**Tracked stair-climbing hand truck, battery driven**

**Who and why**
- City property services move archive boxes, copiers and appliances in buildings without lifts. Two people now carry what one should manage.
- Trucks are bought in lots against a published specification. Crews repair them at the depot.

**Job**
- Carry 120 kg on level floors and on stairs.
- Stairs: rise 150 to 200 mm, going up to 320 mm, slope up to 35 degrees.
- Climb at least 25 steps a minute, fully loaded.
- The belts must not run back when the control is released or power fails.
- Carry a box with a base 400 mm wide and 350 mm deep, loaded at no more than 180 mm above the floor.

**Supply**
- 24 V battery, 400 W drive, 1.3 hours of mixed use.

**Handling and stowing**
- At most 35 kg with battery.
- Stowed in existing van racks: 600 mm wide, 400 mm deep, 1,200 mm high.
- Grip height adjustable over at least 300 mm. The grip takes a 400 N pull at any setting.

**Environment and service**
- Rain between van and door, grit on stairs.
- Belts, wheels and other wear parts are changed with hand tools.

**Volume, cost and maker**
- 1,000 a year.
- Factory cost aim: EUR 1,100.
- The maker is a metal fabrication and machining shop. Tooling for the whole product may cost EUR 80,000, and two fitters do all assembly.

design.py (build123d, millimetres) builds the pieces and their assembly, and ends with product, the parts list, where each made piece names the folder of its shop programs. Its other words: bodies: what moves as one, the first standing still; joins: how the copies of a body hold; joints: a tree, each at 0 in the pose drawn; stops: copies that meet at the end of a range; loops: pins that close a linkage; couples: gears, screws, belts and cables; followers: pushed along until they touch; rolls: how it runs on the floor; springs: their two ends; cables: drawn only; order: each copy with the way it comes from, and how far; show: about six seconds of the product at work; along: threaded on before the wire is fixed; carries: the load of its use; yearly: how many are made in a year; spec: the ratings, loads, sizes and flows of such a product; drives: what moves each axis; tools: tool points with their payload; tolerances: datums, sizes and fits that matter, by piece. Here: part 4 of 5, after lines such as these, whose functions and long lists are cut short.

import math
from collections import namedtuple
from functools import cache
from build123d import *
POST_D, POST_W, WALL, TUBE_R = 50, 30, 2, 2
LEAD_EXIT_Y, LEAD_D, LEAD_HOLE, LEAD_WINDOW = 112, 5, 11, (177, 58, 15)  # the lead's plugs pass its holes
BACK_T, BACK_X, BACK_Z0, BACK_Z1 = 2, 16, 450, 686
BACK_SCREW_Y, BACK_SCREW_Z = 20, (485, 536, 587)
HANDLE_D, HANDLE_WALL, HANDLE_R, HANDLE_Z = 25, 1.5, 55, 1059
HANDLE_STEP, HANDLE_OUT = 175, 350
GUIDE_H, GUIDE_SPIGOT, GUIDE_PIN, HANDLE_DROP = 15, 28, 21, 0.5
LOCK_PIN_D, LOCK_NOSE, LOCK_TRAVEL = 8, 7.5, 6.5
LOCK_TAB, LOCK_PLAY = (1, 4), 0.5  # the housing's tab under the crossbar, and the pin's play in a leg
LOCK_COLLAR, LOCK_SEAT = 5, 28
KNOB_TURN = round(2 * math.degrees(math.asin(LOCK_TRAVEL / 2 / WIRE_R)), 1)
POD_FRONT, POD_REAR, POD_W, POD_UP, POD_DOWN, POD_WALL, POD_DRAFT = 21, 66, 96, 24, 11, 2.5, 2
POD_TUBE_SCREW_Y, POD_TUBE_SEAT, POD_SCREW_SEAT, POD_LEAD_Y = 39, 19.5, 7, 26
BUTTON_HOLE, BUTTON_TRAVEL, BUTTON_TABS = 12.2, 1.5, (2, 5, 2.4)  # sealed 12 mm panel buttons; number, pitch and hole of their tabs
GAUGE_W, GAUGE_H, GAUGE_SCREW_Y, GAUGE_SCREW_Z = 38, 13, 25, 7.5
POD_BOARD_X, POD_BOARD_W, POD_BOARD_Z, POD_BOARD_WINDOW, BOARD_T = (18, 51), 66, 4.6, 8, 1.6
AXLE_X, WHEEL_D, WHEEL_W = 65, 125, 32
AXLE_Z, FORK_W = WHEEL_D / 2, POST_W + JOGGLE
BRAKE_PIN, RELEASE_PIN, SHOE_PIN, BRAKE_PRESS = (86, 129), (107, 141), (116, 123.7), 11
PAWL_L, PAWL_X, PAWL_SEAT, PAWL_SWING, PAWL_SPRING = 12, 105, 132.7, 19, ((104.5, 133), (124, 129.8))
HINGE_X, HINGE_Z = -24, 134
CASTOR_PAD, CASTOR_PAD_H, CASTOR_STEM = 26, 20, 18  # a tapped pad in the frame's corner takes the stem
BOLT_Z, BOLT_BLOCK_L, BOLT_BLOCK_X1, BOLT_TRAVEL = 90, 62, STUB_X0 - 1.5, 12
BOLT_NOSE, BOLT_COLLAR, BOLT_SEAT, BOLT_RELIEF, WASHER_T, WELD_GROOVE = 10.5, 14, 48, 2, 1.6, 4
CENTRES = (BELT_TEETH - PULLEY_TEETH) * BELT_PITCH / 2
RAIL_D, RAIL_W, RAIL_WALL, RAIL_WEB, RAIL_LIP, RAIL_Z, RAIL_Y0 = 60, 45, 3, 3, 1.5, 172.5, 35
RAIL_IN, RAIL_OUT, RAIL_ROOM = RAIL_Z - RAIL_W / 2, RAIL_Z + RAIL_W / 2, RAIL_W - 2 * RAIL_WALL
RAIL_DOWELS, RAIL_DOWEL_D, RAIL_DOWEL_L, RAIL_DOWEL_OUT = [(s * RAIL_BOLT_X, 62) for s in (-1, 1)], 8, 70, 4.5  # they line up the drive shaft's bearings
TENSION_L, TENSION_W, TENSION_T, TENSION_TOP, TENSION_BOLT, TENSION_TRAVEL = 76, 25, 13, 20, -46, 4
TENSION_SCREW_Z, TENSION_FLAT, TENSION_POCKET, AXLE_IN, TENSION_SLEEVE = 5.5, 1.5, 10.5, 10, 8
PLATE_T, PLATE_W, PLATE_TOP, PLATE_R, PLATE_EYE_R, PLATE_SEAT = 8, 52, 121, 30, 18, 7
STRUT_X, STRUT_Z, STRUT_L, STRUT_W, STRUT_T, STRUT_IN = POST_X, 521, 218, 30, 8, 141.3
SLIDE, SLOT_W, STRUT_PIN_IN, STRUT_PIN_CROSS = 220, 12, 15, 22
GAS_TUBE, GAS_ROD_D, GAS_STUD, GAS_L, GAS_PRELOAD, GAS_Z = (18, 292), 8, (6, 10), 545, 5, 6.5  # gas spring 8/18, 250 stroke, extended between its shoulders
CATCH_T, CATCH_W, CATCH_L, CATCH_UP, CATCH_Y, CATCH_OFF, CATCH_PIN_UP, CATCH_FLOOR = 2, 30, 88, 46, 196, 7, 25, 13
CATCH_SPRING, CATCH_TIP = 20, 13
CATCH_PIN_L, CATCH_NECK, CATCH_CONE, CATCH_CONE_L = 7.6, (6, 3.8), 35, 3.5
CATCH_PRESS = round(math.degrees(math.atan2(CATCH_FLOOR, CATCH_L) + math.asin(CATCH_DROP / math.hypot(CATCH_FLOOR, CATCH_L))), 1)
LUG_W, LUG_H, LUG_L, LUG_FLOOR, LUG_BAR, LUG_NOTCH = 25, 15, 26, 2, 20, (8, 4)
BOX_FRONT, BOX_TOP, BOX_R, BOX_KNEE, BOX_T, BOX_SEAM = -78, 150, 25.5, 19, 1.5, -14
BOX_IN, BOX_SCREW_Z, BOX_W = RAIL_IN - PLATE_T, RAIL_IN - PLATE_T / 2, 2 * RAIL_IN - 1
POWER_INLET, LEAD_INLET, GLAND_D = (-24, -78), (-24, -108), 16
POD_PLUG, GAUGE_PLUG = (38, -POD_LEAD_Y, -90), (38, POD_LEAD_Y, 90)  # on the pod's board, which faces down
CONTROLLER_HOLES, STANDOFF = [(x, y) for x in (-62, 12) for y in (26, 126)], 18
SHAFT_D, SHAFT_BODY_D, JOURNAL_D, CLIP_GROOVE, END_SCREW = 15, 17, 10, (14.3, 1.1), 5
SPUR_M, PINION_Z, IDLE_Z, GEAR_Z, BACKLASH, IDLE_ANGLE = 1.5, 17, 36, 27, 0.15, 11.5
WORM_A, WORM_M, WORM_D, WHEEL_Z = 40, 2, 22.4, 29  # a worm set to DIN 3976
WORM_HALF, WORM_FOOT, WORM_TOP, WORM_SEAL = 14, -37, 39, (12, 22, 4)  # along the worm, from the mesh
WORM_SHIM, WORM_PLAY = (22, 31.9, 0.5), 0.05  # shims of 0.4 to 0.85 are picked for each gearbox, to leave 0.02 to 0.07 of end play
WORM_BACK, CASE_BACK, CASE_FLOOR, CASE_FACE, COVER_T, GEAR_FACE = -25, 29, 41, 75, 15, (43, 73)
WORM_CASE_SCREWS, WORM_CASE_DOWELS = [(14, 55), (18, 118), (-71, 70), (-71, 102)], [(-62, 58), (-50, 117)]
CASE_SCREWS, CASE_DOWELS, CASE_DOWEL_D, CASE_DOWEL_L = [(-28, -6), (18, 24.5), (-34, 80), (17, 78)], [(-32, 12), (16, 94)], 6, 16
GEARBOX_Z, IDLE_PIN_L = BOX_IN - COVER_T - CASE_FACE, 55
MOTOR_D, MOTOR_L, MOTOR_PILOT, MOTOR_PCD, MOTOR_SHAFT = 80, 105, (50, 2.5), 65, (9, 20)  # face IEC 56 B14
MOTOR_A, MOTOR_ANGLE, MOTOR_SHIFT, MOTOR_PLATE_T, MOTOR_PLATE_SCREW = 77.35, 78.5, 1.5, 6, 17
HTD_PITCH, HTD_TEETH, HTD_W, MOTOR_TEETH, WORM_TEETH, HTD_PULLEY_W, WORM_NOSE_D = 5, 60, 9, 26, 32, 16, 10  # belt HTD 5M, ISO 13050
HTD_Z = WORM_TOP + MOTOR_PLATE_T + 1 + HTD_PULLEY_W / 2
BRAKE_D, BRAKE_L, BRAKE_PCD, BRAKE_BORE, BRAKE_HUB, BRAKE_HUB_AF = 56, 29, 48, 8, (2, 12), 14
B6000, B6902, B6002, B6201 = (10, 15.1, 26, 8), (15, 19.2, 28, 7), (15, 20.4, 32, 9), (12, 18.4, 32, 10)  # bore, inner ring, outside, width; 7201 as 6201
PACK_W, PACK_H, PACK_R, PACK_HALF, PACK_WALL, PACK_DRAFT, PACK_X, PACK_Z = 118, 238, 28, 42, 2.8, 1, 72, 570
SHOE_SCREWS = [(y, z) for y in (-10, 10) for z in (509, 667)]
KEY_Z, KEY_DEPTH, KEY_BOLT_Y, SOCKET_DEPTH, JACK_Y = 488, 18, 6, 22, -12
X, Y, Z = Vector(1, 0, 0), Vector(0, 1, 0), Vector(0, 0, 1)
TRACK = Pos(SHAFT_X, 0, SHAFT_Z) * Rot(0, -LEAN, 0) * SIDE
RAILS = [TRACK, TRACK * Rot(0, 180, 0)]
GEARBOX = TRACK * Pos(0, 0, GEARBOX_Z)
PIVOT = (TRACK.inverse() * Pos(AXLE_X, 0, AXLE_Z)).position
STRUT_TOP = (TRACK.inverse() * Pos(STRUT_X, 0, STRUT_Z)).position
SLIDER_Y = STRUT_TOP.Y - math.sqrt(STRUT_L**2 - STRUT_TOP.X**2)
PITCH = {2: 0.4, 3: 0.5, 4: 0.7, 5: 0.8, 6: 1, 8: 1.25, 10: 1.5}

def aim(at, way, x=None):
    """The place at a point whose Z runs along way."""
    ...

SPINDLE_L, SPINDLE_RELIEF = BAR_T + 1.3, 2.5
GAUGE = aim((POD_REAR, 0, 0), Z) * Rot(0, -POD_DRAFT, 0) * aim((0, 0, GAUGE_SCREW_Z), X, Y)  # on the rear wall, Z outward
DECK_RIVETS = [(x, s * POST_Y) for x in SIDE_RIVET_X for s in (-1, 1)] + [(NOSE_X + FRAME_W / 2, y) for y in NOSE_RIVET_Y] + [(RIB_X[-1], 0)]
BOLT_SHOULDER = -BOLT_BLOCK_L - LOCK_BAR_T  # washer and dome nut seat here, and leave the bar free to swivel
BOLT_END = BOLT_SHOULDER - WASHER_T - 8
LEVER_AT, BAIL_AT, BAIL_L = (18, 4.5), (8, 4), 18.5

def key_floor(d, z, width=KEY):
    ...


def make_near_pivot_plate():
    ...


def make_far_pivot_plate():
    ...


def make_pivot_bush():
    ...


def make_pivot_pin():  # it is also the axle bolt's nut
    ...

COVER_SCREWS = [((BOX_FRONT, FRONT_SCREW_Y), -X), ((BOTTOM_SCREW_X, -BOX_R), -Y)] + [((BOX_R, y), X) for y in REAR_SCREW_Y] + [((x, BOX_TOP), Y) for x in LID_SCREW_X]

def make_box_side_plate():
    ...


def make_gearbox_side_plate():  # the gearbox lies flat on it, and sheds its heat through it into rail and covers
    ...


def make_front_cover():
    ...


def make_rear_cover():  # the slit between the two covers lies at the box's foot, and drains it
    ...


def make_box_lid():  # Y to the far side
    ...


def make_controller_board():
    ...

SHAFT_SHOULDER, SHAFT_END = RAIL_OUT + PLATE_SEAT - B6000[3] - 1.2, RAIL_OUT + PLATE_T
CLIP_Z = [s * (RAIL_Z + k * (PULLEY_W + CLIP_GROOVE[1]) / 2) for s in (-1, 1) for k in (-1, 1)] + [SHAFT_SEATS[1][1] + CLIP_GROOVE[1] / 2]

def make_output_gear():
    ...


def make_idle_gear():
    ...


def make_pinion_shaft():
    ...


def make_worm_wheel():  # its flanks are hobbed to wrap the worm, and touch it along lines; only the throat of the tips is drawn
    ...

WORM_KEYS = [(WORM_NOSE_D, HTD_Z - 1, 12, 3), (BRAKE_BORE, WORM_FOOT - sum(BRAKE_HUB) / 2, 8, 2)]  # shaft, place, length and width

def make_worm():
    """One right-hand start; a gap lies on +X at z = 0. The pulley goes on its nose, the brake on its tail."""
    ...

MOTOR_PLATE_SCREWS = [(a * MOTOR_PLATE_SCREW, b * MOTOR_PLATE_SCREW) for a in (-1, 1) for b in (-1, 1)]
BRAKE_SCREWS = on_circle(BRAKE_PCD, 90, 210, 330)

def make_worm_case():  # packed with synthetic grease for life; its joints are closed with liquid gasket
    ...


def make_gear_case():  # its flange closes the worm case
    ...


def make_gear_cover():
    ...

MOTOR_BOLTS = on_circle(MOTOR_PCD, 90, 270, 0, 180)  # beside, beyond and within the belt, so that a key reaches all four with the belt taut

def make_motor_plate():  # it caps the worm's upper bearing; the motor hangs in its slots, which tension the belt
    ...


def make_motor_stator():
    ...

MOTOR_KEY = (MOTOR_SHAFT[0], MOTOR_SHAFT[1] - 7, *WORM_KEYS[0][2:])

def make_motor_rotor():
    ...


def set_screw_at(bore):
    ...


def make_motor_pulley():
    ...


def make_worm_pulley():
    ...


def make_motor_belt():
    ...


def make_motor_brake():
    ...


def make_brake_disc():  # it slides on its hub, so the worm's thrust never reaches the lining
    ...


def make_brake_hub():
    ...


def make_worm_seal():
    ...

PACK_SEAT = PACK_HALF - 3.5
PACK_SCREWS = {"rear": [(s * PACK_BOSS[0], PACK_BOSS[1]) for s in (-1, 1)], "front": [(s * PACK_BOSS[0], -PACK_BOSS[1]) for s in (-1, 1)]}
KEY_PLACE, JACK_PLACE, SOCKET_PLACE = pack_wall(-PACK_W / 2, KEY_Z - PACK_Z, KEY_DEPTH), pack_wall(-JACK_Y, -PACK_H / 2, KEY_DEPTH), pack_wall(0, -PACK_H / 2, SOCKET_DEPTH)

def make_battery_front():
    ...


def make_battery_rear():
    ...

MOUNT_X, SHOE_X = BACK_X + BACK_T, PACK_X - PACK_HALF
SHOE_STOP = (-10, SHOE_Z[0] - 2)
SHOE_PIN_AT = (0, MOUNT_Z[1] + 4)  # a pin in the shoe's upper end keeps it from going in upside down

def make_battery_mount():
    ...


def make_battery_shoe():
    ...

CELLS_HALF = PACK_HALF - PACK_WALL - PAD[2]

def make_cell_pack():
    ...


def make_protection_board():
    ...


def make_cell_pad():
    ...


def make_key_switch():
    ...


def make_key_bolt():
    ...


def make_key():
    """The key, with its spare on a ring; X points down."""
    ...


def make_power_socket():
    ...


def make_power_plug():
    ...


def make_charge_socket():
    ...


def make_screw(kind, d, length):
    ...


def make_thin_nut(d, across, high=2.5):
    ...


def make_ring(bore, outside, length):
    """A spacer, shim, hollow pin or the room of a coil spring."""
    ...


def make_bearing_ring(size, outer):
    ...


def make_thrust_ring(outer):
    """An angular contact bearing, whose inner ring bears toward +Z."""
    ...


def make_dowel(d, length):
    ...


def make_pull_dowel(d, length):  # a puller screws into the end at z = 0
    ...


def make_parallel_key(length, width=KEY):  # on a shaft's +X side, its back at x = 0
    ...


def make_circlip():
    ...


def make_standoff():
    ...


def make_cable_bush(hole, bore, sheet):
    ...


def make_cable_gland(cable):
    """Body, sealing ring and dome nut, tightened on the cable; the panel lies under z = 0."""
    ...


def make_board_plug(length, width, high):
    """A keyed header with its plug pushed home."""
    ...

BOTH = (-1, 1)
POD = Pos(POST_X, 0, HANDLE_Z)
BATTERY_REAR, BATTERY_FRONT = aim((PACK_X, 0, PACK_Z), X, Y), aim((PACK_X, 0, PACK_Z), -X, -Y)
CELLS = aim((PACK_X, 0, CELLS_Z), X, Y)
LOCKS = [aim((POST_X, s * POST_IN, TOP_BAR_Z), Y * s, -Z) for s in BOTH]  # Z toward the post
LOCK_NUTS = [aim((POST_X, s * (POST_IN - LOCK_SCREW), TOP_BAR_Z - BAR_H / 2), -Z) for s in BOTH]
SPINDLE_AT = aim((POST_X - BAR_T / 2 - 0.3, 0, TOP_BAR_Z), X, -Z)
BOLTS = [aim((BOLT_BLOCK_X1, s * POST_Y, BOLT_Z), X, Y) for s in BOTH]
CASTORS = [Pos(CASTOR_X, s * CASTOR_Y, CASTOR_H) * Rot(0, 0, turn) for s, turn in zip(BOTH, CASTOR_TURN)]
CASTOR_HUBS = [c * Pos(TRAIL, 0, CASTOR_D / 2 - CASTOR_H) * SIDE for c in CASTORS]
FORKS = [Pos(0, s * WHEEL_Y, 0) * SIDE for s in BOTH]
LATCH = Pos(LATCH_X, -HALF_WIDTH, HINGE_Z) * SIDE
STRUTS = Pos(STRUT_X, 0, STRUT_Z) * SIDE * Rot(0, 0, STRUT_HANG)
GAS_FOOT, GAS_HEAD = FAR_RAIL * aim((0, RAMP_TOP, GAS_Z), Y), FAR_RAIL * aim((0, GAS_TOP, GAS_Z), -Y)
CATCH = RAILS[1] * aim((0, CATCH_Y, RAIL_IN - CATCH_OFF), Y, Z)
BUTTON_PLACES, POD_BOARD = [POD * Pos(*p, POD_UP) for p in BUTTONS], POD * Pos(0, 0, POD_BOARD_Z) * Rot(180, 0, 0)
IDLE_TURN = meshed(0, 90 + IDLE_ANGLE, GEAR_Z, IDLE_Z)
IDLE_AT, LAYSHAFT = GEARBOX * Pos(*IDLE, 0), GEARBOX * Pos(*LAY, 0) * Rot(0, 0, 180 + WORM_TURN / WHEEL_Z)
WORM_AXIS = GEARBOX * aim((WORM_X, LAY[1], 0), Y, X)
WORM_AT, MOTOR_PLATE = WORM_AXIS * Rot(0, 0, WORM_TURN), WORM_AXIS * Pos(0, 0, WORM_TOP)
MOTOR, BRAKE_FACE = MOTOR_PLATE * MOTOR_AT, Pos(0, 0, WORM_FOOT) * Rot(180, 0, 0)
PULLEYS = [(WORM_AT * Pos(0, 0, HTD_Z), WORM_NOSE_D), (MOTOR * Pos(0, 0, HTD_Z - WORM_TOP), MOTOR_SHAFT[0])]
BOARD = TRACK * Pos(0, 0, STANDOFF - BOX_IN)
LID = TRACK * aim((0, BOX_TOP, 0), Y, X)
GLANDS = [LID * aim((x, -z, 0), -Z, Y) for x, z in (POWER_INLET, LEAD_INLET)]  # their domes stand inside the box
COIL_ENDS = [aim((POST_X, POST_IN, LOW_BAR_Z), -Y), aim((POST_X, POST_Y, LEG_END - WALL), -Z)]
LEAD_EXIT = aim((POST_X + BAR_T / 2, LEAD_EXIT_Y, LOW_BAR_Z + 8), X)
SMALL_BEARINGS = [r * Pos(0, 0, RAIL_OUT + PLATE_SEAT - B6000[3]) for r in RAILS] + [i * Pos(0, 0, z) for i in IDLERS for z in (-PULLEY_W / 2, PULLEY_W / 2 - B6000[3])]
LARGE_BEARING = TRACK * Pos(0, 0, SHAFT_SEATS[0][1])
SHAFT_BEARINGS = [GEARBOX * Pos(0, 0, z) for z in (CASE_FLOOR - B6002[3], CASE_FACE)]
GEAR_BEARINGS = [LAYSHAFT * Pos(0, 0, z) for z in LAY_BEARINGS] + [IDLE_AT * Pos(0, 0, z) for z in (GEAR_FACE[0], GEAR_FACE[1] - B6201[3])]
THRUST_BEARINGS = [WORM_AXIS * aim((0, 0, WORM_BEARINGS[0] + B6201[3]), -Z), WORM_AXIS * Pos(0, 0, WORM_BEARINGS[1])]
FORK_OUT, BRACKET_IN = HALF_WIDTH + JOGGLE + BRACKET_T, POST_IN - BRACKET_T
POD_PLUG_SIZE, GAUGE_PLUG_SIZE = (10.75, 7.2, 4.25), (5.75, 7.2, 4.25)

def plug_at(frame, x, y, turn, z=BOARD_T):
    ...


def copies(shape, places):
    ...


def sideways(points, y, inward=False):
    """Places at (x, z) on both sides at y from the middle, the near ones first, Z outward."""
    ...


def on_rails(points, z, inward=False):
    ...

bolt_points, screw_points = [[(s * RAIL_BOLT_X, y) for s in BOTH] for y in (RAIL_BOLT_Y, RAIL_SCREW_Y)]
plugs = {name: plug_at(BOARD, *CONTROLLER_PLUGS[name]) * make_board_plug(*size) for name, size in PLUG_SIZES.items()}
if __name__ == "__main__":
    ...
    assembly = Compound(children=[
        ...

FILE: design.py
        *copies(make_circlip(), [TRACK * Pos(0, 0, z - 0.5) for z in CLIP_Z]),  # Circlip
        TRACK * Pos(0, 0, RAIL_OUT) * make_near_pivot_plate(),  # Near pivot plate-1
        RAILS[1] * Pos(0, 0, RAIL_OUT) * make_far_pivot_plate(),  # Far pivot plate-1
        *copies(make_pivot_bush(), sideways([(AXLE_X, AXLE_Z)], RAIL_OUT + PLATE_T)),  # Pivot bush
        *copies(make_pivot_pin(), sideways([(AXLE_X, AXLE_Z)], BRACKET_IN)),  # Pivot pin
        *copies(make_ring(5.3, 15, 1.2), on_rails([(0, 0)], SHAFT_END)),  # Shaft washer
        *copies(make_screw("ISO7380", END_SCREW, 10), on_rails([(0, 0)], SHAFT_END + 1.2)),  # Shaft screw
        *copies(make_ring(5.3, TENSION_SLEEVE, RAIL_W), on_rails([(0, CENTRES + TENSION_BOLT)], RAIL_IN)),  # Rail sleeve
        *copies(make_pull_dowel(RAIL_DOWEL_D, RAIL_DOWEL_L), on_rails(RAIL_DOWELS, RAIL_OUT + RAIL_DOWEL_OUT, True)),  # Rail dowel
        *copies(make_screw("ISO7380", 8, 75), on_rails(bolt_points, RAIL_OUT + PLATE_T)),  # Rail bolt
        *copies(make_screw("ISO10642", 6, 60), on_rails(screw_points, RAIL_OUT + PLATE_T - 0.03)),  # Rail screw
        TRACK * Pos(0, 0, BOX_IN) * make_gearbox_side_plate(),  # Gearbox side plate-1
        TRACK * Pos(0, 0, -RAIL_IN) * make_box_side_plate(),  # Box side plate-1
        TRACK * make_front_cover(),  # Front cover-1
        TRACK * make_rear_cover(),  # Rear cover-1
        LID * make_box_lid(),  # Box lid-1
        *copies(make_screw("ISO7045", 4, 8), [TRACK * aim(Vector(*p, s * BOX_SCREW_Z) + way * BOX_T, way) for p, way in COVER_SCREWS for s in BOTH]),  # Cover screw
        *copies(make_screw("ISO7045", 4, 8), [aim((SHOE_X + PACK_WALL, *p), X) for p in SHOE_SCREWS]),  # Shoe screw
        *copies(make_screw("ISO7380", 4, 14), [p * Pos(0, 0, LOCK_TAB[1]) for p in LOCK_NUTS]),  # Lock housing screw
        GLANDS[0] * make_cable_gland(7),  # Power gland-1
        GLANDS[1] * make_cable_gland(LEAD_D),  # Lead gland-1
        *copies(make_thin_nut(GLAND_D, 22, 5), [p * aim((0, 0, -BOX_T), -Z, X) for p in GLANDS]),  # Gland nut
        *copies(make_cable_bush(LEAD_HOLE, LEAD_D, WALL), [LEAD_EXIT, *COIL_ENDS]),  # Lead bush
        POD * aim((HANDLE_D / 2, POD_LEAD_Y, 0), X) * make_cable_bush(LEAD_HOLE, LEAD_D, 3.4),  # Handle bush-1
        GEARBOX * make_worm_case(),  # Worm case-1
        GEARBOX * make_gear_case(),  # Gear case-1
        GEARBOX * make_gear_cover(),  # Gear cover-1

        *copies(make_dowel(CASE_DOWEL_D, CASE_DOWEL_L), [GEARBOX * Pos(*p, z - CASE_DOWEL_L / 2) for places, z in ((WORM_CASE_DOWELS, CASE_BACK), (CASE_DOWELS, CASE_FACE)) for p in places]),  # Case dowel
        *copies(make_screw("ISO4762", 5, 65), [GEARBOX * aim((*p, WORM_BACK), -Z) for p in WORM_CASE_SCREWS]),  # Worm case screw
        *copies(make_screw("ISO10642", 5, 35), [TRACK * Pos(*p, RAIL_IN - 0.1) for p in CASE_SCREWS]),  # Case screw
        GEARBOX * make_output_gear(),  # Output gear-1
        IDLE_AT * Rot(0, 0, IDLE_TURN) * make_idle_gear(),  # Idle gear-1
        IDLE_AT * Pos(0, 0, CASE_BACK + 1) * make_dowel(B6201[0], IDLE_PIN_L),  # Idle pin-1
        *copies(make_ring(12.1, 18, 1.9), [IDLE_AT * Pos(0, 0, z + 0.05) for z in (CASE_FLOOR, GEAR_FACE[1])]),  # Idle gear shim
        IDLE_AT * Pos(0, 0, GEAR_FACE[0] + B6201[3]) * make_ring(12.1, 16, GEAR_FACE[1] - GEAR_FACE[0] - 2 * B6201[3]),  # Idle gear spacer-1
        LAYSHAFT * make_pinion_shaft(),  # Pinion shaft-1
        LAYSHAFT * make_worm_wheel(),  # Worm wheel-1
        WORM_AT * make_worm(),  # Worm-1
        WORM_AXIS * Pos(0, 0, WORM_FOOT) * make_worm_seal(),  # Worm seal-1
        *copies(make_bearing_ring(B6000, True), SMALL_BEARINGS),  # Small outer ring
        *copies(make_bearing_ring(B6000, False), SMALL_BEARINGS),  # Small inner ring
        LARGE_BEARING * make_bearing_ring(B6902, True),  # Large outer ring-1
        LARGE_BEARING * make_bearing_ring(B6902, False),  # Large inner ring-1
        *copies(make_bearing_ring(B6002, True), SHAFT_BEARINGS),  # Shaft outer ring
        *copies(make_bearing_ring(B6002, False), SHAFT_BEARINGS),  # Shaft inner ring
        *copies(make_bearing_ring(B6201, True), GEAR_BEARINGS),  # Gear outer ring
        *copies(make_bearing_ring(B6201, False), GEAR_BEARINGS),  # Gear inner ring
        *copies(make_thrust_ring(True), THRUST_BEARINGS),  # Thrust outer ring
        *copies(make_thrust_ring(False), THRUST_BEARINGS),  # Thrust inner ring
        MOTOR_PLATE * Pos(0, 0, -WORM_SHIM[2]) * make_ring(*WORM_SHIM),  # Worm shim-1
        MOTOR_PLATE * make_motor_plate(),  # Motor plate-1
        *copies(make_screw("ISO10642", 5, 16), [MOTOR_PLATE * Pos(*p, MOTOR_PLATE_T - 0.1) for p in MOTOR_PLATE_SCREWS]),  # Motor plate screw
        MOTOR * make_motor_stator(),  # Motor stator-1
        MOTOR * make_motor_rotor(),  # Motor rotor-1
        *copies(make_screw("ISO7380", 5, 16), [MOTOR * Pos(*p, MOTOR_PLATE_T) for p in MOTOR_BOLTS]),  # Motor bolt
        PULLEYS[0][0] * make_worm_pulley(),  # Worm pulley-1
        PULLEYS[1][0] * make_motor_pulley(),  # Motor pulley-1
        *copies(make_parallel_key(*MOTOR_KEY[2:]), [p * key_floor(d, z, w) for p, (d, z, _, w) in ((WORM_AT, WORM_KEYS[0]), (MOTOR, MOTOR_KEY))]),  # Motor key
        *copies(make_screw("ISO4026", 4, 8), [p * set_screw_at(bore) for p, bore in PULLEYS]),  # Pulley set screw
        WORM_AXIS * Pos(0, 0, HTD_Z) * Rot(0, 0, MOTOR_ANGLE) * make_motor_belt(),  # Motor belt-1
        WORM_AXIS * BRAKE_FACE * make_motor_brake(),  # Motor brake-1
        WORM_AT * BRAKE_FACE * make_brake_disc(),  # Brake disc-1
        WORM_AT * BRAKE_FACE * make_brake_hub(),  # Brake hub-1
        WORM_AT * key_floor(BRAKE_BORE, WORM_KEYS[1][1], WORM_KEYS[1][3]) * make_parallel_key(*WORM_KEYS[1][2:]),  # Brake key-1
        *copies(make_screw("ISO7045", 3, 35), [WORM_AXIS * BRAKE_FACE * Pos(*p, BRAKE_L) for p in BRAKE_SCREWS]),  # Motor brake screw
        BOARD * make_controller_board(),  # Controller board-1
        *copies(make_standoff(), [TRACK * Pos(*p, -BOX_IN) for p in CONTROLLER_HOLES]),  # Standoff
        *copies(make_screw("ISO7045", 3, 8), [BOARD * Pos(*p, BOARD_T) for p in CONTROLLER_HOLES]),  # Board screw
        plugs["Power"],  # Power plug-1
        plugs["Phase"],  # Phase plug-1
        plugs["Hall"],  # Hall plug-1
        plugs["Pod"],  # Lead plug-1
        plugs["Brake"],  # Two-pole plug-1
        plug_at(POD_BOARD, *POD_PLUG) * make_board_plug(*POD_PLUG_SIZE),  # Pod plug-1
        plug_at(POD_BOARD, *GAUGE_PLUG) * make_board_plug(*GAUGE_PLUG_SIZE),  # Gauge plug-1
        Pos(MOUNT_X, 0, 0) * make_battery_mount(),  # Battery mount-1
        *copies(make_screw("ISO7380", 6, 8), [aim((BACK_X, BACK_SCREW_Y, z), -X) for z in BACK_SCREW_Z]),  # Mount screw
        *copies(make_ring(2.4, 4, 10), [aim((MOUNT_X + 1, *SHOE_STOP), X), aim((SHOE_X, *SHOE_PIN_AT), -X)]),  # Shoe stop pin
        Pos(SHOE_X, 0, 0) * make_battery_shoe(),  # Battery shoe-1
        BATTERY_FRONT * make_battery_front(),  # Battery front-1
        BATTERY_REAR * make_battery_rear(),  # Battery rear-1
        *copies(make_screw("TAPPING", 3.5, 60), [f * Pos(*p, PACK_SEAT) for f, half in ((BATTERY_REAR, "rear"), (BATTERY_FRONT, "front")) for p in PACK_SCREWS[half]]),  # Battery screw
        CELLS * make_cell_pack(),  # Cell pack-1
        CELLS * make_protection_board(),  # Protection board-1
        *copies(make_cell_pad(), [CELLS * Rot(0, turn, 0) * Pos(0, 0, CELLS_HALF) for turn in (0, 180)]),  # Cell pad
        BATTERY_FRONT * KEY_PLACE * make_key_switch(),  # Key switch-1
        BATTERY_FRONT * Pos(-KEY_BOLT_Y, KEY_Z - PACK_Z, 0) * make_key_bolt(),  # Key bolt-1
        BATTERY_FRONT * KEY_PLACE * Rot(0, 0, 180) * make_key(),  # Key-1
        BATTERY_REAR * SOCKET_PLACE * make_power_socket(),  # Battery socket-1
        BATTERY_REAR * SOCKET_PLACE * make_power_plug(),  # Battery plug-1
        *copies(make_thin_nut(16, 19), [p * aim((0, 0, -PACK_WALL), -Z, X) for p in (BATTERY_FRONT * KEY_PLACE, BATTERY_REAR * SOCKET_PLACE)]),  # Panel nut
        BATTERY_FRONT * JACK_PLACE * make_charge_socket(),  # Charge socket-1
        BATTERY_FRONT * JACK_PLACE * aim((0, 0, -PACK_WALL), -Z, X) * make_thin_nut(8, 11),  # Charge socket nut-1
    ])


# ================================================================ Product
def n(name, *numbers):
    return [f"{name}-{k}" for k in numbers or (1,)]


def all_of(name, count):
    return n(name, *range(1, count + 1))


def pair(*names):
    return [c for name in names for c in n(name, 1, 2)]


def one(*names):
    return [f"{name}-1" for name in names]


def at(place, *point):
    return [round(v, 3) for v in (place * Pos(*(point or (0, 0, 0)))).position]


def along(place, way=Z):
    return [round(v, 6) for v in (place * Pos(way)).position - place.position]


def made(name, material, finish, **more):
    return {name: {"folder": name.lower().replace(" ", "_"), "material": material, "finish": finish, **more}}


def bought(name, what, finish=None, material=None, grams=None, **more):
    given = {"finish": finish, "material": material, "grams": grams}
    return {name: {"bought": what, **{k: v for k, v in given.items() if v}, **more}}


def rivet(name, what, metal, grams, mandrel_grams):
    return bought(name, what, metal, metal, grams, set=True) | bought(f"{name} mandrel", what, "zinc steel", "mild steel", mandrel_grams)


def rivets(name, *numbers):
    return n(name, *numbers) + n(f"{name} mandrel", *numbers)


def thread(male, d, start, end, pitch=None):
    return {"male": male, "d": d, "pitch": pitch or PITCH[d], "from": list(start), "to": list(end)}


def put(names, way=None, travel=40, **more):
    step = {"put": [names] if isinstance(names, str) else names, **more}
    return step if way is None else {**step, "from": list(way), "travel": travel}


def group(name, *steps):
    return {"group": name, "steps": list(steps)}


def hinge(name, on, place, way=Z, moves=None, **more):
    return {"name": name, "type": "hinge", "on": on, "moves": moves or name, "at": at(place), "axis": along(place, way), **more}


def slide(name, on, place, way, travel, **more):
    return {"name": name, "type": "slide", "on": on, "moves": name, "at": at(place), "axis": along(place, way), "range": travel, **more}


def cable(d, finish, *runs):
    """runs: a body, a place and the points in that place's frame."""
    points = [(body, Vector(*at(place, *p))) for body, place, *ps in runs for p in ps]
    ways = [(b[1] - a[1]).normalized() for a, b in zip(points, points[1:])]
    ways = [(a + b).normalized() for a, b in zip(ways[:1] + ways, ways + ways[-1:])]
    return {"d": d, "finish": finish, "through": [[body, list(p), [round(v, 4) for v in way]] for (body, p), way in zip(points, ways)]}


def corner(a, b, opposite):
    return math.degrees(math.acos((a * a + b * b - opposite * opposite) / (2 * a * b)))


def track_angle(slid):
    reach = Vector(0, SLIDER_Y + slid) - PIVOT
    return corner(MAST, reach.length, STRUT_L) + math.degrees(math.atan2(reach.Y, reach.X))


# The struts, the rails and the upright make a triangle; the struts end past square to the rails, so the load holds them open.
MAST, REACH = (STRUT_TOP - PIVOT).length, [(Vector(0, SLIDER_Y + s) - PIVOT).length for s in (0, SLIDE)]
STRUT_OPEN = round(corner(MAST, STRUT_L, REACH[1]) - corner(MAST, STRUT_L, REACH[0]), 2)
TRACK_OPEN = round(max(track_angle(s) for s in range(SLIDE + 1)) - track_angle(0) + 0.05, 1)
RATIO = WORM_TEETH / MOTOR_TEETH * WHEEL_Z * GEAR_Z / PINION_Z
HERE, REAR, UP = Pos(0, 0, 0), Vector(*along(TRACK, X)), Vector(*along(TRACK, Y))
NEAR_FAR = (("near", 1, -Y), ("far", 2, Y))
GREY, RED, BLACK, PLASTIC, BRIGHT = "#b4b7bd paint", "#b81f24 paint", "black paint", "#2b2b2d plastic", "zinc steel"
AL, PROFILE, SHEET, STEEL, STRONG_STEEL, FREE = "aluminium 6061-T6", "aluminium 6063-T6", "aluminium 5052-H32", "mild steel S235", "structural steel S355", "free-cutting steel 11SMnPb30"
WHEEL = "solid wheel 125 x 32 with two ball bearings and axle sleeve, bore 10, 120 kg"
CASTOR = "swivel castor 75 x 28, stem M10 x 18 with thread lock, black fork, 70 kg"
FOOT_BRAKE = "foot brake unit for a 125 wheel, latching pedal with release tongue"
TOGGLE = "toggle latch 38 x 14, wire bail, nickel plated, 200 N"
BUTTON = "sealed panel push button 12 mm, momentary, IP67, 24 V 2 A, 3 N"
POWER_BUTTON = "sealed panel push button 12 mm, latching on-off, IP67, 24 V 2 A, 3 N"
GAS_SPRING = "gas spring 8/18, stroke 250, 545 extended, 80 N, studs M6 x 10, extension damped to 0.1 m/s with an oil cushion at its end"
BLDC = "brushless motor 24 V 400 W 3000 rpm 1.27 N m, 2.5 N m peak, with thermistor and Hall sensors as its encoder, 80 x 105, keyed shaft 9"
HOLDING_BRAKE = "spring-applied brake 1 N m, 24 V 9 W, floating disc for a 14 mm hexagon hub, air gap 0.2, 56 x 29"
THRUST = "angular contact ball bearing 7201 B 2RS, 12 x 32 x 10, 40 degrees"
LITHIUM = "lithium-ion battery 24 V 13 Ah, 7S5P 18650, with protection board, thermistor and 30 A fuse"
KEY_LOCK = "battery key switch 30 A with locking bolt, barrel M16, two keys"

pieces = {}
for name in ("Near post", "Far post", "Top crossbar", "Bottom crossbar", "Inner upright", "Near side tube", "Far side tube", "Nose tube", "Platform rib", "Platform crossbar", "Castor plate", "Lock block", "Near stub", "Far stub", "Foot block"):
    pieces |= made(name, AL, GREY)
for name in ("Rail", "Cross tube", "Catch lug", "Strut", "Strut crossbar", "Near pivot plate", "Far pivot plate", "Box side plate", "Gearbox side plate", "Lock bar"):
    pieces |= made(name, AL, RED)
for name in ("Near bracket", "Far bracket", "Inner bracket", "Handle"):
    pieces |= made(name, STRONG_STEEL, BLACK)
for names, material, finish in (
    (("Battery plate", "Deck", "Latch shim"), SHEET, GREY), (("Front cover", "Rear cover", "Box lid"), SHEET, BLACK), (("Catch pedal",), STRONG_STEEL, RED), (("Latch bar",), STEEL, "blackened steel"), (("Drive pulley",), AL, "black anodised aluminium"),
    (("Outer tensioner", "Inner tensioner", "Worm case", "Gear case", "Gear cover", "Motor plate", "Wire drum"), AL, "aluminium"), (("Battery mount", "Battery shoe"), PROFILE, "aluminium"),
    (("Pod top", "Pod bottom"), "ABS", PLASTIC), (("Battery front", "Battery rear"), "PC-ABS V0", PLASTIC), (("Post cap", "Leg guide"), "PA6", PLASTIC), (("Stop tube",), "PVC", "grey plastic"),
    (("Lock housing", "Slider", "Ramp shoe", "Idler", "Pivot bush"), "acetal (POM)", "black plastic"), (("Slide strip",), "HDPE", "black plastic"),
    (("Handle lock pin", "Platform lock pin", "Knob spindle", "Strut pin", "Catch pin", "Idler axle"), FREE, BRIGHT), (("Pivot pin",), "steel C45", BRIGHT), (("Drive shaft",), "alloy steel 42CrMo4", BRIGHT),  # the shaft is quenched and tempered
    (("Pinion shaft", "Idle gear", "Output gear"), "alloy steel 42CrMo4", "steel"), (("Cell pad",), "foam", "black foam"),
    (("Handle lock spring", "Platform lock spring", "Catch spring", "Brake spring"), "spring steel", "steel"), (("Controller board", "Pod board"), "FR4", "green plastic"),
):
    for name in names:
        pieces |= made(name, material, finish)
pieces["Platform lock pin"]["threads"] = [thread(True, 8, (0, 0, BOLT_END), (0, 0, BOLT_SHOULDER - BOLT_RELIEF))]
pieces["Catch pin"]["threads"] = [thread(False, 4, (0, 0, 0), (0, 0, CATCH_PIN_L))]
pieces["Knob spindle"]["threads"] = [thread(True, 6, (0, 0, SPINDLE_L + 14), (0, 0, SPINDLE_L + SPINDLE_RELIEF))]
for lock, standard in {
    "": {
        "Gauge screw": "ISO7045 M2x6", "Pod screw": "TAPPING 2.9x16", "Pod tube screw": "TAPPING 2.9x13", "Battery screw": "TAPPING 3.5x60", "Case dowel": "ISO2338 6x16", "Idle pin": "ISO2338 12x55",
        "Corner bolt": "ISO7380 M8x50", "M8 nut": "ISO7040 M8", "Lock bar washer": "ISO7089 M8", "Catch bolt": "ISO7380 M5x40", "Catch nut": "ISO7040 M5", "Stop bolt": "ISO7380 M5x40", "Stop nut": "ISO7040 M5", "Gas spring nut": "ISO7040 M6", "Brake screw": "ISO7380 M6x45", "Brake nut": "ISO4035 M6",
        **{f"{size} {ring} ring": f"BEARING {number}" for size, number in (("Small", 6000), ("Large", 6902), ("Shaft", 6002), ("Gear", 6201)) for ring in ("outer", "inner")},
    },
    " with thread lock": {
        "Drum set screw": "ISO4026 M4x8", "Foot screw": "ISO4762 M6x45", "Foot block bolt": "ISO4017 M6x35", "Axle bolt": "ISO7380 M10x60", "Dome nut": "DIN1587 M8", "Strip screw": "ISO4026 M4x10",
        "Pivot screw": "ISO7380 M8x30", "Strut pin screw": "ISO4762 M4x10", "Catch pin screw": "ISO7380 M4x8", "Rail bolt": "ISO7380 M8x75", "Rail screw": "ISO10642 M6x60", "Shaft screw": "ISO7380 M5x10",
        "Worm case screw": "ISO4762 M5x65", "Case screw": "ISO10642 M5x35", "Motor plate screw": "ISO10642 M5x16", "Motor bolt": "ISO7380 M5x16", "Pulley set screw": "ISO4026 M4x8", "Motor brake screw": "ISO7045 M3x35",
        "Mount screw": "ISO7380 M6x8",
    },
    " with nylon patch": {"Latch bar screw": "ISO10642 M4x12", "Shoe screw": "ISO7045 M4x8", "Lock housing screw": "ISO7380 M4x14", "Cap screw": "ISO7045 M3x8", "Cover screw": "ISO7045 M4x8", "Board screw": "ISO7045 M3x8"},
}.items():
    for name, what in standard.items():
        pieces |= bought(name, what + lock, BRIGHT)
for entry in (
    bought("Stub screw", "ISO7045 M5x12 with thread lock", "brass"), bought("Tension screw", "ISO4762 M5x25 with nylon patch", "blackened steel"), bought("Tensioner bolt", "ISO4762 M5x65 with thread lock", "blackened steel"),
    bought("Rivet nut", "blind rivet nut M8, flat head, sheet 0.5-3, steel", BRIGHT, "zinc steel", 6.7, threads=[thread(False, 8, (0, 0, -8.5), (0, 0, -16.5))]),
    bought("Lock rivet nut", "blind rivet nut M4, flat head, sheet 0.5-3, steel", BRIGHT, "zinc steel", 1.38, threads=[thread(False, 4, (0, 0, -5.5), (0, 0, -10))]),
    rivet("Deck rivet", "blind rivet 4 x 8, dome, aluminium, grip 3 to 5", "aluminium", 0.33, 0.37), rivet("Latch rivet", "aluminium blind rivet ISO 15977 3 x 6, dome, set in 3 mm", "aluminium", 0.13, 0.17),
    rivet("Latch base rivet", "aluminium blind rivet ISO 15977 3 x 10, dome, set in 5.5 mm", "aluminium", 0.17, 0.23),
    bought("Grip", "foam grip sleeve for 25 mm tube, 31 across, 210 long", "#303032 foam", "foam", 14), bought("Spring pin", "spring pin ISO 8752 4 x 24", "blackened steel", "spring steel", 1.5),
    bought("Shoe stop pin", "spring pin ISO 8752 4 x 10", "blackened steel", "spring steel", 0.6), bought("Rail dowel", "pull dowel ISO 8735 8 m6 x 70, hardened, extraction thread M5", "steel", "steel", 26),
    bought("Gas spring tube", GAS_SPRING, BLACK, "steel", 175, threads=[thread(True, GAS_STUD[0], (0, 0, 0), (0, 0, -GAS_STUD[1]))]),
    bought("Gas spring rod", GAS_SPRING, "chrome", "steel", 115, threads=[thread(True, GAS_STUD[0], (0, 0, 0), (0, 0, -GAS_STUD[1]))]),
    *[bought(name, what, "#4a4a4d plastic", "PA6", 4, threads=[thread(True, 12, (0, 0, 0), (0, 0, -11), 0.75)]) | bought(f"{name} cap", what, "#4a4a4d plastic", "PA6", 0.3)
      for name, what in (("Button", BUTTON), ("Power button", POWER_BUTTON))],
    bought("Button nut", "panel nut M12 x 0.75", "nickel", "brass", 1.4, threads=[thread(False, 12, (0, 0, 0), (0, 0, 3), 0.75)]),
    bought("Charge gauge", "battery gauge display 24 V 0.1 W, LCD window 38 x 13", "#8f978c plastic", "ABS", 12, threads=[thread(False, 2, (s * GAUGE_SCREW_Y, 0, -POD_WALL), (s * GAUGE_SCREW_Y, 0, -POD_WALL - 5)) for s in BOTH]),
    bought("Knob", "seven-lobe knob 50 with an M6 bush, thread lock", "#ee2f2a plastic", "PA6", 32, threads=[thread(False, 6, (0, 0, 0), (0, 0, 16))]),
    bought("Corner sleeve", "steel spacer tube 8.4 x 12 x 26", BRIGHT, "steel", 12), bought("Post sleeve", "steel spacer tube 8.4 x 12 x 30", BRIGHT, "steel", 13.6),
    bought("Strut sleeve", "steel spacer tube 8.4 x 12 x 8.6", BRIGHT, "steel", 4), bought("Rail sleeve", "steel spacer tube 5.3 x 8 x 45", BRIGHT, "steel", 10),
    bought("Rubber foot", "tapered rubber foot 34 x 30 with a steel washer, screw hole M6", "black rubber", "rubber", 26),
    bought("Rear wheel", WHEEL, "#1d1d1f plastic", "polyurethane on PP", 380), bought("Wheel sleeve", WHEEL, BRIGHT, "steel", 27),
    bought("Brake frame", FOOT_BRAKE, BRIGHT, "steel", 32), bought("Brake release", FOOT_BRAKE, "#6b6b73 plastic", "PA6-GF30", 8), bought("Brake pedal", FOOT_BRAKE, "#d8302b plastic", "PA6-GF30", 20), bought("Brake shoe", FOOT_BRAKE, BRIGHT, "steel", 18),
    bought("Latch keeper", "oval catch plate for a toggle latch, nickel plated", "nickel", "steel", 3), bought("Latch base", TOGGLE, "nickel", "steel", 4), bought("Latch lever", TOGGLE, "nickel", "steel", 4), bought("Latch bail", TOGGLE, "nickel", "steel", 1.5),
    bought("Castor head", CASTOR, BLACK, "steel", 80, threads=[thread(True, 10, (0, 0, 0), (0, 0, CASTOR_STEM))]), bought("Castor fork", CASTOR, BLACK, "steel", 170), bought("Castor axle", CASTOR, BRIGHT, "steel", 32), bought("Castor wheel", CASTOR, "#1d1d1f plastic", "polyurethane on PP", 125),
    bought("Idler shim", "shim ring DIN 988 10 x 14 x 1.2", "steel", "steel", 0.7), bought("Idle gear spacer", "steel spacer tube 12.1 x 16 x 10", "steel", "steel", 6.8),
    bought("Idle gear shim", "shim ring DIN 988 12 x 18 x 1.9", "steel", "steel", 2.1), bought("Shaft washer", "large washer ISO 7093 5.3 x 15 x 1.2", BRIGHT, "steel", 1.5),
    bought("Track belt", "stair-climber track belt, timing belt section H, 12.7 mm pitch, 140 teeth, 35 wide, ribbed back, guide groove", "#2c2b2a rubber", "rubber", 450, flexible=True),
    bought("Pulley key", "parallel key DIN 6885 A 5 x 5 x 28", "steel", "steel C45", 5.3), bought("Gear key", "parallel key DIN 6885 A 5 x 5 x 32", "steel", "steel C45", 6.1),
    bought("Motor key", "parallel key DIN 6885 A 3 x 3 x 12", "steel", "steel C45", 0.8), bought("Brake key", "parallel key DIN 6885 A 2 x 2 x 8", "steel", "steel C45", 0.24),
    bought("Circlip", "shaft circlip DIN 471 15 x 1, groove 14.3 x 1.1", "blackened steel", "spring steel", 0.7, flexible=True),
    *[bought(name, f"cable gland M16 x 1.5, IP68, with sealing ring, for a {d} mm cable", "black plastic", "PA6", 6, threads=[thread(True, GLAND_D, (0, 0, 0), (0, 0, -7), 1.5)]) for name, d in (("Power gland", 7), ("Lead gland", LEAD_D))],
    bought("Gland nut", "lock nut M16 x 1.5 for a cable gland", "black plastic", "PA6", 1.3, threads=[thread(False, GLAND_D, (0, 0, 0), (0, 0, 5), 1.5)]), bought("Lead bush", "split strain relief bush for a 5 mm cable, hole 11, panel to 2", "black plastic", "PA6", 0.9),
    bought("Handle bush", "split strain relief bush for a 5 mm cable, hole 11, panel to 3.4", "black plastic", "PA6", 1),
    # The worm set is a gear maker's matched pair, with its shaft ends and bore finished to order.
    bought("Worm", "worm of a 40 mm worm set DIN 3976, 29:1, module 2, one start, case-hardened and ground", "steel", "case-hardening steel 16MnCr5", 160),
    bought("Worm wheel", "throated wheel of a 40 mm worm set DIN 3976, 29 teeth, module 2, CuSn12Ni, bore 17 with keyway, 45 N m", "bronze", "phosphor bronze", 430),
    bought("Thrust outer ring", THRUST, "steel", "bearing steel 100Cr6", 26), bought("Thrust inner ring", THRUST, "steel", "bearing steel 100Cr6", 11), bought("Worm seal", "shaft seal DIN 3760 A 12 x 22 x 4, NBR", "black rubber", "rubber NBR", 2),
    bought("Motor stator", BLDC, "black paint", "steel", 1500, threads=[thread(False, 5, (*p, 0), (*p, -12)) for p in MOTOR_BOLTS]), bought("Motor rotor", BLDC, "steel", "steel", 600),
    *[bought(name, f"timing pulley HTD 5M, {teeth} teeth, for a 9 mm belt, bore {bore} with keyway and set screw", "aluminium", "aluminium", grams, threads=[thread(False, 4, (0, bore / 2, 0), (0, teeth * HTD_PITCH / (2 * math.pi) - 3, 0))])
      for name, teeth, bore, grams in (("Motor pulley", MOTOR_TEETH, MOTOR_SHAFT[0], 50), ("Worm pulley", WORM_TEETH, WORM_NOSE_D, 72))],
    bought("Motor belt", "timing belt HTD 300-5M-9", "#2c2b2a rubber", "rubber", 11, flexible=True),
    bought("Motor brake", HOLDING_BRAKE, BRIGHT, "steel", 330), bought("Brake disc", HOLDING_BRAKE, "black plastic", "aluminium", 11),
    bought("Brake hub", "hexagon brake hub, 14 across flats, 10 long, bore 8 with keyway", "steel", "steel C45", 9), bought("Worm shim", "shim ring DIN 988 22 x 32 x 0.5, picked from 0.4 to 0.85", "steel", "steel", 1.7),
    bought("Standoff", "hexagon standoff M3 x 18, male and female, brass", "brass", "brass", 3.7, threads=[thread(True, 3, (0, 0, 0), (0, 0, -6)), thread(False, 3, (0, 0, STANDOFF), (0, 0, STANDOFF - 8))]),
    bought("Power plug", "XT60 board socket with its plug, 2 poles, 30 A", "yellow plastic", "PA6", 7), bought("Phase plug", "MR60 board socket with its plug, 3 poles, 30 A", "yellow plastic", "PA6", 10),
    bought("Hall plug", "JST XH header with its plug, 6 poles", "white plastic", "PA6", 1), bought("Two-pole plug", "JST XH header with its plug, 2 poles", "white plastic", "PA6", 0.5),
    bought("Lead plug", "JST GH top-entry header with its latching plug, 6 poles", "white plastic", "PA6", 0.4), bought("Pod plug", "JST GH side-entry header with its latching plug, 6 poles", "white plastic", "PA6", 0.4),
    bought("Gauge plug", "JST GH side-entry header with its latching plug, 2 poles", "white plastic", "PA6", 0.2),
    bought("Cell pack", LITHIUM, "#3b6fb5 plastic", "steel", 1720), bought("Protection board", LITHIUM, "green plastic", "FR4", 55),
    bought("Key switch", KEY_LOCK, "chrome", "zinc", 70, threads=[thread(True, 16, (0, 0, 0), (0, 0, -12), 1)]), bought("Key bolt", KEY_LOCK, "steel", "steel", 7), bought("Key", KEY_LOCK, "black plastic", "brass", 20),
    bought("Battery socket", "metal M16 power connector, panel socket, 2 poles, 30 A", "nickel", "brass", 18, threads=[thread(True, 16, (0, 0, 0), (0, 0, -10), 1), thread(True, 15, (0, 0, 2), (0, 0, 9), 1)]),
    bought("Battery plug", "metal M16 power connector, cable plug with a screwed ring and cable clamp, 2 poles, 30 A", "nickel", "brass", 24, threads=[thread(False, 15, (0, 0, 2.5), (0, 0, 9), 1)]),
    bought("Panel nut", "panel nut M16 x 1", "nickel", "brass", 2.5, threads=[thread(False, 16, (0, 0, 0), (0, 0, 2.5), 1)]),
    bought("Charge socket", "DC panel socket 5.5 x 2.1, thread M8 x 0.75, 29.4 V 2 A", "nickel", "brass", 4, threads=[thread(True, 8, (0, 0, 0), (0, 0, -9), 0.75)]),
    bought("Charge socket nut", "panel nut M8 x 0.75", "nickel", "brass", 1, threads=[thread(False, 8, (0, 0, 0), (0, 0, 2.5), 0.75)]),
):
    pieces |= entry

DECK_FIXINGS = rivets("Deck rivet", *range(1, len(DECK_RIVETS) + 1))
bodies = {
    "upright": one("Near post"),
    "handle": one("Handle", "Pod top", "Pod bottom", "Pod board", "Charge gauge", "Pod plug", "Gauge plug", "Handle bush", "Power button") + pair("Grip", "Leg guide", "Spring pin", "Gauge screw", "Pod tube screw")
    + n("Lead bush", 3) + all_of("Button", 3) + all_of("Button nut", 4) + all_of("Pod screw", 3),
    "knob": one("Knob", "Knob spindle", "Wire drum", "Drum set screw"),
    "platform": one("Near side tube", "Far side tube", "Nose tube", "Platform crossbar", "Deck", "Latch shim", "Latch base") + all_of("Platform rib", 3) + pair("Castor plate", "Lock block", "Castor head", "Platform lock spring")
    + DECK_FIXINGS + rivets("Latch base rivet", 1, 2),
    "lock bar": one("Lock bar") + pair("Platform lock pin", "Lock bar washer", "Dome nut"),  # the bar swivels on its pins, so that they don't cock; they are drawn as one
    "latch lever": one("Latch lever"),
    "latch bail": one("Latch bail"),
    "track": pair("Rail", "Cross tube", "Ramp shoe", "Idler axle", "Outer tensioner", "Inner tensioner", "Tensioner bolt", "Rail sleeve", "Track belt", "Pivot bush", "Idle gear shim", "Gland nut")
    + pair("Small outer ring", "Shaft outer ring", "Gear outer ring", "Thrust outer ring") + n("Small inner ring", 3, 4, 5, 6) + n("Gear inner ring", 3, 4) + n("M8 nut", 7, 8)
    + one("Catch lug", "Catch spring", "Catch bolt", "Catch nut", "Near pivot plate", "Far pivot plate", "Box side plate", "Gearbox side plate", "Large outer ring", "Front cover", "Rear cover", "Box lid", "Power gland", "Lead gland")
    + one("Gas spring rod", "Worm shim", "Worm case", "Gear case", "Gear cover", "Idle pin", "Idle gear spacer", "Worm seal", "Motor plate", "Motor stator", "Motor belt", "Motor brake", "Controller board", "Power plug", "Phase plug", "Hall plug", "Lead plug", "Two-pole plug")
    + [c for name in ("Slide strip", "Idler shim", "Tension screw", "Rail bolt", "Rail screw", "Rail dowel", "Case dowel", "Case screw", "Worm case screw", "Motor plate screw", "Motor bolt", "Standoff", "Board screw") for c in all_of(name, 4)]
    + all_of("Strip screw", 8) + all_of("Cover screw", 12) + all_of("Motor brake screw", 3),
    "catch": one("Catch pedal", "Catch pin", "Catch pin screw"),
    "strut": pair("Strut", "Strut pin", "Strut pin screw") + one("Strut crossbar"),
    "slider": pair("Slider", "Latch bar screw") + one("Latch bar", "Gas spring tube", "Gas spring nut"),  # two sliders, each in its own rail, that the strut crossbar moves as one
    "drive": one("Drive shaft", "Gear key", "Output gear", "Large inner ring") + pair("Drive pulley", "Pulley key", "Shaft washer", "Shaft screw", "Small inner ring", "Shaft inner ring") + all_of("Circlip", 5),
    "idle gear": one("Idle gear") + n("Gear outer ring", 3, 4),
    "layshaft": one("Pinion shaft", "Worm wheel") + n("Pulley key", 3) + pair("Gear inner ring"),
    "worm": one("Worm", "Worm pulley", "Motor key", "Pulley set screw", "Brake disc", "Brake hub", "Brake key") + pair("Thrust inner ring"),
    "rotor": one("Motor rotor", "Motor pulley") + n("Motor key", 2) + n("Pulley set screw", 2),
}
UNLATCHED = {"catch": CATCH_PRESS}

joints = [
    hinge("track", "upright", Pos(AXLE_X, 0, AXLE_Z), Y, range=[0, TRACK_OPEN], after=UNLATCHED),
    hinge("strut", "upright", STRUTS, range=[0, STRUT_OPEN], after=UNLATCHED, holds_by=["Catch pin-1", "Latch bar-1"]),  # the catch holds it folded and open; between, the gas spring eases it past centre to its stop
    slide("slider", "track", TRACK * Pos(0, SLIDER_Y, 0), Y, [0, SLIDE], after=UNLATCHED),
    hinge("catch", "track", CATCH, -Y, range=[0, CATCH_PRESS]),
    hinge("drive", "track", TRACK), hinge("idle gear", "track", IDLE_AT), hinge("layshaft", "track", LAYSHAFT), hinge("worm", "track", WORM_AXIS), hinge("rotor", "track", MOTOR),
    slide("handle", "upright", POD, Z, [-HANDLE_DROP, HANDLE_OUT + 1], after={"knob": KNOB_TURN}, holds_by=["Handle lock pin-1", "Handle-1"]),  # it locks at three heights
    hinge("knob", "upright", SPINDLE_AT, -Z, range=[0, KNOB_TURN]),
    hinge("platform", "upright", Pos(HINGE_X, 0, HINGE_Z), Y, range=[0, 90], after={"lock bar": BOLT_TRAVEL}, holds_by=["Platform lock pin-1", "Foot block-1"]),  # the pins hold it down, the toggle latch up
    slide("lock bar", "platform", BOLTS[0], -Z, [0, BOLT_TRAVEL]),
    hinge("latch lever", "platform", LATCH * Pos(0, *LEVER_AT), -X, range=[0, 110], holds_by="hand"),  # hooked on its keeper it stays shut past centre
    hinge("latch bail", "latch lever", LATCH * Pos(0, *BAIL_AT), -X, range=[0, 178], holds_by="hand", slack=True),
]
stops = [
    {"joint": "slider", "at": SLIDE, "between": ["Strut pin-1", "Rail-1"]}, {"joint": "slider", "at": 0, "between": ["Strut pin-1", "Rail-1"]},
    {"joint": "catch", "at": 0, "between": ["Catch pedal-1", "Rail-2"]}, {"joint": "catch", "at": CATCH_PRESS, "between": ["Catch pedal-1", "Cross tube-1"]},
    {"joint": "handle", "at": HANDLE_OUT + 1, "between": ["Leg guide-1", "Stop bolt-1"]}, {"joint": "handle", "at": -HANDLE_DROP, "between": ["Leg guide-1", "Stop tube-1"]},
    {"joint": "platform", "at": 0, "between": ["Near side tube-1", "Near stub-1"]}, {"joint": "platform", "at": 90, "between": ["Deck rivet-1", "Near post-1"]},
    {"joint": "lock bar", "at": 0, "between": ["Lock bar-1", "Lock block-1"]}, {"joint": "lock bar", "at": BOLT_TRAVEL, "between": ["Platform lock pin-1", "Lock block-1"]},
]
couples = [
    {"follows": "idle gear", "drive": "drive", "ratio": -GEAR_Z / IDLE_Z, "between": ["Idle gear-1", "Output gear-1"]},
    {"follows": "layshaft", "drive": "idle gear", "ratio": -IDLE_Z / PINION_Z, "between": ["Pinion shaft-1", "Idle gear-1"]},
    {"follows": "worm", "drive": "layshaft", "ratio": WHEEL_Z, "between": ["Worm-1", "Worm wheel-1"]},
    {"follows": "rotor", "drive": "worm", "between": ["Motor pulley-1", "Worm pulley-1"], "belt": "Motor belt-1"},
]
springs = [{"copy": "Catch spring-1", "from": ["track", at(CATCH, CATCH_OFF - CATCH_SPRING, 0, LUG_FLOOR - LUG_H / 2)], "to": ["catch", at(CATCH, CATCH_OFF - CATCH_SPRING, 0, CATCH_FLOOR)]}]
springs += [{"copy": "Gas spring rod-1", "from": ["track", at(GAS_FOOT)], "to": ["slider", at(GAS_HEAD)]}]
joins = []
BUTTON_BODIES, BUTTON_CAPS = one("Power button") + all_of("Button", 3), one("Power button cap") + all_of("Button cap", 3)
for name, cap, place in zip(("power", "speed", "down", "up"), BUTTON_CAPS, BUTTON_PLACES):
    bodies[f"{name} button"] = [cap]
    joints.append(slide(f"{name} button", "handle", place, -Z, [0, BUTTON_TRAVEL]))
for side, k, out in NEAR_FAR:
    i, post, tube, plate = k - 1, f"{side.title()} post-1", f"{side.title()} side tube-1", f"{side.title()} pivot plate-1"
    bodies |= {
        f"{side} lock pin": n("Handle lock pin", k), f"{side} wheel": n("Rear wheel", k), f"{side} brake": n("Brake pedal", k) + n("Brake shoe", k), f"{side} release": n("Brake release", k) + n("Brake spring", k),
        f"{side} castor": n("Castor fork", k) + n("Castor axle", k), f"{side} castor wheel": n("Castor wheel", k), f"{side} idler": n("Idler", k) + n("Small outer ring", 2 * k + 1, 2 * k + 2),
    }
    joints += [
        slide(f"{side} lock pin", "upright", LOCKS[i], -Z, [0, LOCK_TRAVEL]), hinge(f"{side} wheel", "upright", FORKS[i] * Pos(AXLE_X, AXLE_Z, 0)),
        hinge(f"{side} brake", "upright", FORKS[i] * Pos(*BRAKE_PIN, 0), -Z, range=[0, BRAKE_PRESS], holds_by=[f"Brake pedal-{k}", f"Brake release-{k}"]),
        hinge(f"{side} release", "upright", FORKS[i] * Pos(*RELEASE_PIN, 0), range=[0, PAWL_SWING]),
        hinge(f"{side} castor", "platform", CASTORS[i]), hinge(f"{side} castor wheel", f"{side} castor", CASTOR_HUBS[i]), hinge(f"{side} idler", "track", TRACK * Pos(0, CENTRES, -out.Y * RAIL_Z)),
    ]
    stops += [
        {"joint": f"{side} lock pin", "at": 0, "between": [f"Handle lock pin-{k}", post]}, {"joint": f"{side} lock pin", "at": LOCK_TRAVEL, "between": [f"Handle lock pin-{k}", f"Lock housing-{k}"]},
        {"joint": f"{side} brake", "at": BRAKE_PRESS, "between": [f"Brake shoe-{k}", f"Rear wheel-{k}"]},
    ]
    couples += [
        {"follows": f"{side} idler", "drive": "drive", "between": [f"Idler-{k}", f"Drive pulley-{k}"], "belt": f"Track belt-{k}"},
        {"follows": f"{side} lock pin", "drive": "knob", "ratio": LOCK_TRAVEL / KNOB_TURN, "cable": True},
    ]
    springs += [
        {"copy": f"Handle lock spring-{k}", "from": ["upright", at(LOCKS[i], 0, 0, -LOCK_SEAT)], "to": [f"{side} lock pin", at(LOCKS[i], 0, 0, -LOCK_COLLAR)]},
        {"copy": f"Platform lock spring-{k}", "from": ["platform", at(BOLTS[i], 0, 0, -BOLT_SEAT)], "to": ["lock bar", at(BOLTS[i], 0, 0, -BOLT_COLLAR)]},
        {"copy": f"Brake spring-{k}", "from": [f"{side} release", at(FORKS[i], *PAWL_SPRING[0], 0)], "to": [f"{side} brake", at(FORKS[i], *PAWL_SPRING[1], 0)]},
    ]
    # All welds are TIG, made in jigs before coating; their beads are not drawn
    # The foam grips are stretched over the tube, the rivet nuts are drawn as they are before setting
    welds = [(post, "Top crossbar-1"), (post, "Bottom crossbar-1"), *[(f"Inner upright-{k}", c) for c in one("Top crossbar", "Bottom crossbar", "Battery plate")], (f"Strut-{k}", "Strut crossbar-1")]
    welds += [(tube, c) for c in ("Nose tube-1", "Platform crossbar-1", *all_of("Platform rib", 3), f"Castor plate-{k}", f"Lock block-{k}")] + [("Nose tube-1", f"Castor plate-{k}")] + [(f"Rail-{k}", c) for c in pair("Cross tube")]
    pressed = [(f"Spring pin-{k}", "Handle-1"), (f"Grip-{k}", "Handle-1"), (f"Pivot bush-{k}", plate), (f"Small outer ring-{k}", plate), (f"Shoe stop pin-{k}", ("Battery mount-1", "Battery shoe-1")[i])]
    pressed += [(c, f"Idler-{k}") for c in n("Small outer ring", 2 * k + 1, 2 * k + 2)] + [(c, f"Rail-{k}") for c in n("Rail dowel", 2 * k - 1, 2 * k)] + [(f"Case dowel-{k}", "Worm case-1"), (f"Case dowel-{k + 2}", "Gear case-1")]
    pressed += [(f"Gear outer ring-{k + 2}", "Idle gear-1"), (f"Thrust inner ring-{k}", "Worm-1"), (f"Shaft inner ring-{k}", "Drive shaft-1"), (f"Gear inner ring-{k}", "Pinion shaft-1")]
    joins += [[*p, "weld"] for p in welds] + [[*p, "press"] for p in pressed] + [[f"Rivet nut-{k}", f"Inner upright-{k}", "crimp"], [f"Lock rivet nut-{k}", "Top crossbar-1", "crimp"], [f"Cell pad-{k}", "Cell pack-1", "glue"]]
joins += [[a, b, "press"] for a, b in (("Worm wheel-1", "Pinion shaft-1"), ("Brake hub-1", "Worm-1"), ("Idle pin-1", "Gear case-1"), ("Worm seal-1", "Worm case-1"), ("Large inner ring-1", "Drive shaft-1"))]
joins += [[c, "Controller board-1", "solder"] for c in one("Power plug", "Phase plug", "Hall plug", "Lead plug", "Two-pole plug")] + [[c, "Pod board-1", "solder"] for c in BUTTON_BODIES + one("Pod plug", "Gauge plug")]
joins += [["Lead bush-1", "Bottom crossbar-1", "snap"], ["Lead bush-2", "Far post-1", "snap"], ["Lead bush-3", "Leg guide-2", "snap"], ["Handle bush-1", "Handle-1", "snap"], ["Catch lug-1", "Cross tube-1", "weld"]]
joins += [["Protection board-1", "Cell pack-1", "glue"]]  # taped on by the pack's maker


def bearing(size, k):
    return [f"{size} outer ring-{k}", f"{size} inner ring-{k}"]


def both_sides(steps):
    """steps(k, out, side) for the near side, then the far one."""
    return [step for side, k, out in NEAR_FAR for step in steps(k, out, side.title())]


def three(name, k, after=0):
    return n(name, *range(after + 3 * k - 2, after + 3 * k + 1))


PACK_SIDE, PACK_DOWN, JACK_DOWN = [Vector(*along(p)) for p in (BATTERY_FRONT * KEY_PLACE, BATTERY_REAR * SOCKET_PLACE, BATTERY_FRONT * JACK_PLACE)]
order = [
    put("Bottom crossbar-1"), put(pair("Inner upright"), Z), put("Battery plate-1", -X), put("Top crossbar-1", Z), put("Near post-1", -Y), put("Far post-1", Y),
    put("Stop tube-1", -Z, 370), *both_sides(lambda k, out, side: [put(f"Rivet nut-{k}", out, 20), put(n("Post sleeve", 2 * k - 1, 2 * k), out)]),
    put(pair("Lock rivet nut"), -Z, 15),
    # The control lead is drawn into the open handle first. It drops down the far post with the leg, is hooked out at the crossbar's window and passed on through the side hole; a bush grips each end of its coil.
    group("handle", put("Handle-1"), put(pair("Grip"), along="Handle-1"), put(pair("Post cap"), -Z, 480), put(pair("Leg guide"), -Z), put(pair("Spring pin"), X), put("Handle bush-1", X, 15), put("Lead bush-3", -Z, 25),
          put("Pod bottom-1", -Z), put(pair("Pod tube screw"), -Z),
          group("pod top", put("Pod top-1"), *[put(list(button), Z) for button in zip(BUTTON_BODIES, BUTTON_CAPS)], put(all_of("Button nut", 4), -Z),
                put("Charge gauge-1", path=[along(POD * GAUGE, Z * -2.6), [0, 0, -30]]), put(pair("Gauge screw"), along(POD * GAUGE), 15),
                group("pod board", put("Pod board-1"), put(one("Pod plug", "Gauge plug"), -Z)), put("@pod board", -Z)), put("@pod top", Z), put(all_of("Pod screw", 3), -Z)),
    put("@handle", Z, 480), put("Lead bush-2", path=[list(-Y * 25), list(-Z * 35)]), put("Lead bush-1", X, 15), put(pair("Cap screw"), X, 20), *both_sides(lambda k, out, side: [put(f"Stop bolt-{k}", out, 50), put(f"Stop nut-{k}", -out, 20)]), put("Latch keeper-1", -Y), put(rivets("Latch rivet", 1, 2), -Y, 15),
    *both_sides(lambda k, out, side: [
        group(f"lock {k}", put(f"Lock housing-{k}"), put(f"Handle lock spring-{k}", out), put(f"Handle lock pin-{k}", out, 50)),
        put(f"@lock {k}", path=[list(out * -(LOCK_NOSE + 0.5)), [0, 0, -45]]), put(f"Lock housing screw-{k}", -Z, 15)]),
    put("Wire drum-1", -Z), put("Knob spindle-1", -X, 45), put("Drum set screw-1", -Z, 25), put("Knob-1", X, 20),
    *both_sides(lambda k, out, side: [
        group(f"corner {k}", put(f"{side} stub-1"), put(f"Foot block-{k}", -Z), put(f"Foot block bolt-{k}", -Z), put(f"Rubber foot-{k}", -Z), put(f"Foot screw-{k}", -Z, 70),
              put(f"{side} bracket-1", out), put(three("Stub screw", k), out), put(f"Inner bracket-{k}", -out), put(three("Stub screw", k, 6), -out)),
        put(f"@corner {k}", -Z, 90), put(three("Corner bolt", k)[:2], out, 60), put(three("M8 nut", k)[:2], -out, 20),
        put([f"Brake {part}-{k}" for part in ("frame", "release", "pedal", "shoe")], X + Z, 60), put(f"Brake spring-{k}", in_place="opened"),
        put(n("Brake screw", 2 * k - 1, 2 * k), out, 55), put(n("Brake nut", 2 * k - 1, 2 * k), -out, 15)]),
    group("track",
          put("Strut crossbar-1"), put("Strut-1", -Y), put("Strut-2", Y), put("Strut pin-1", -Y), put("Strut pin-2", Y),
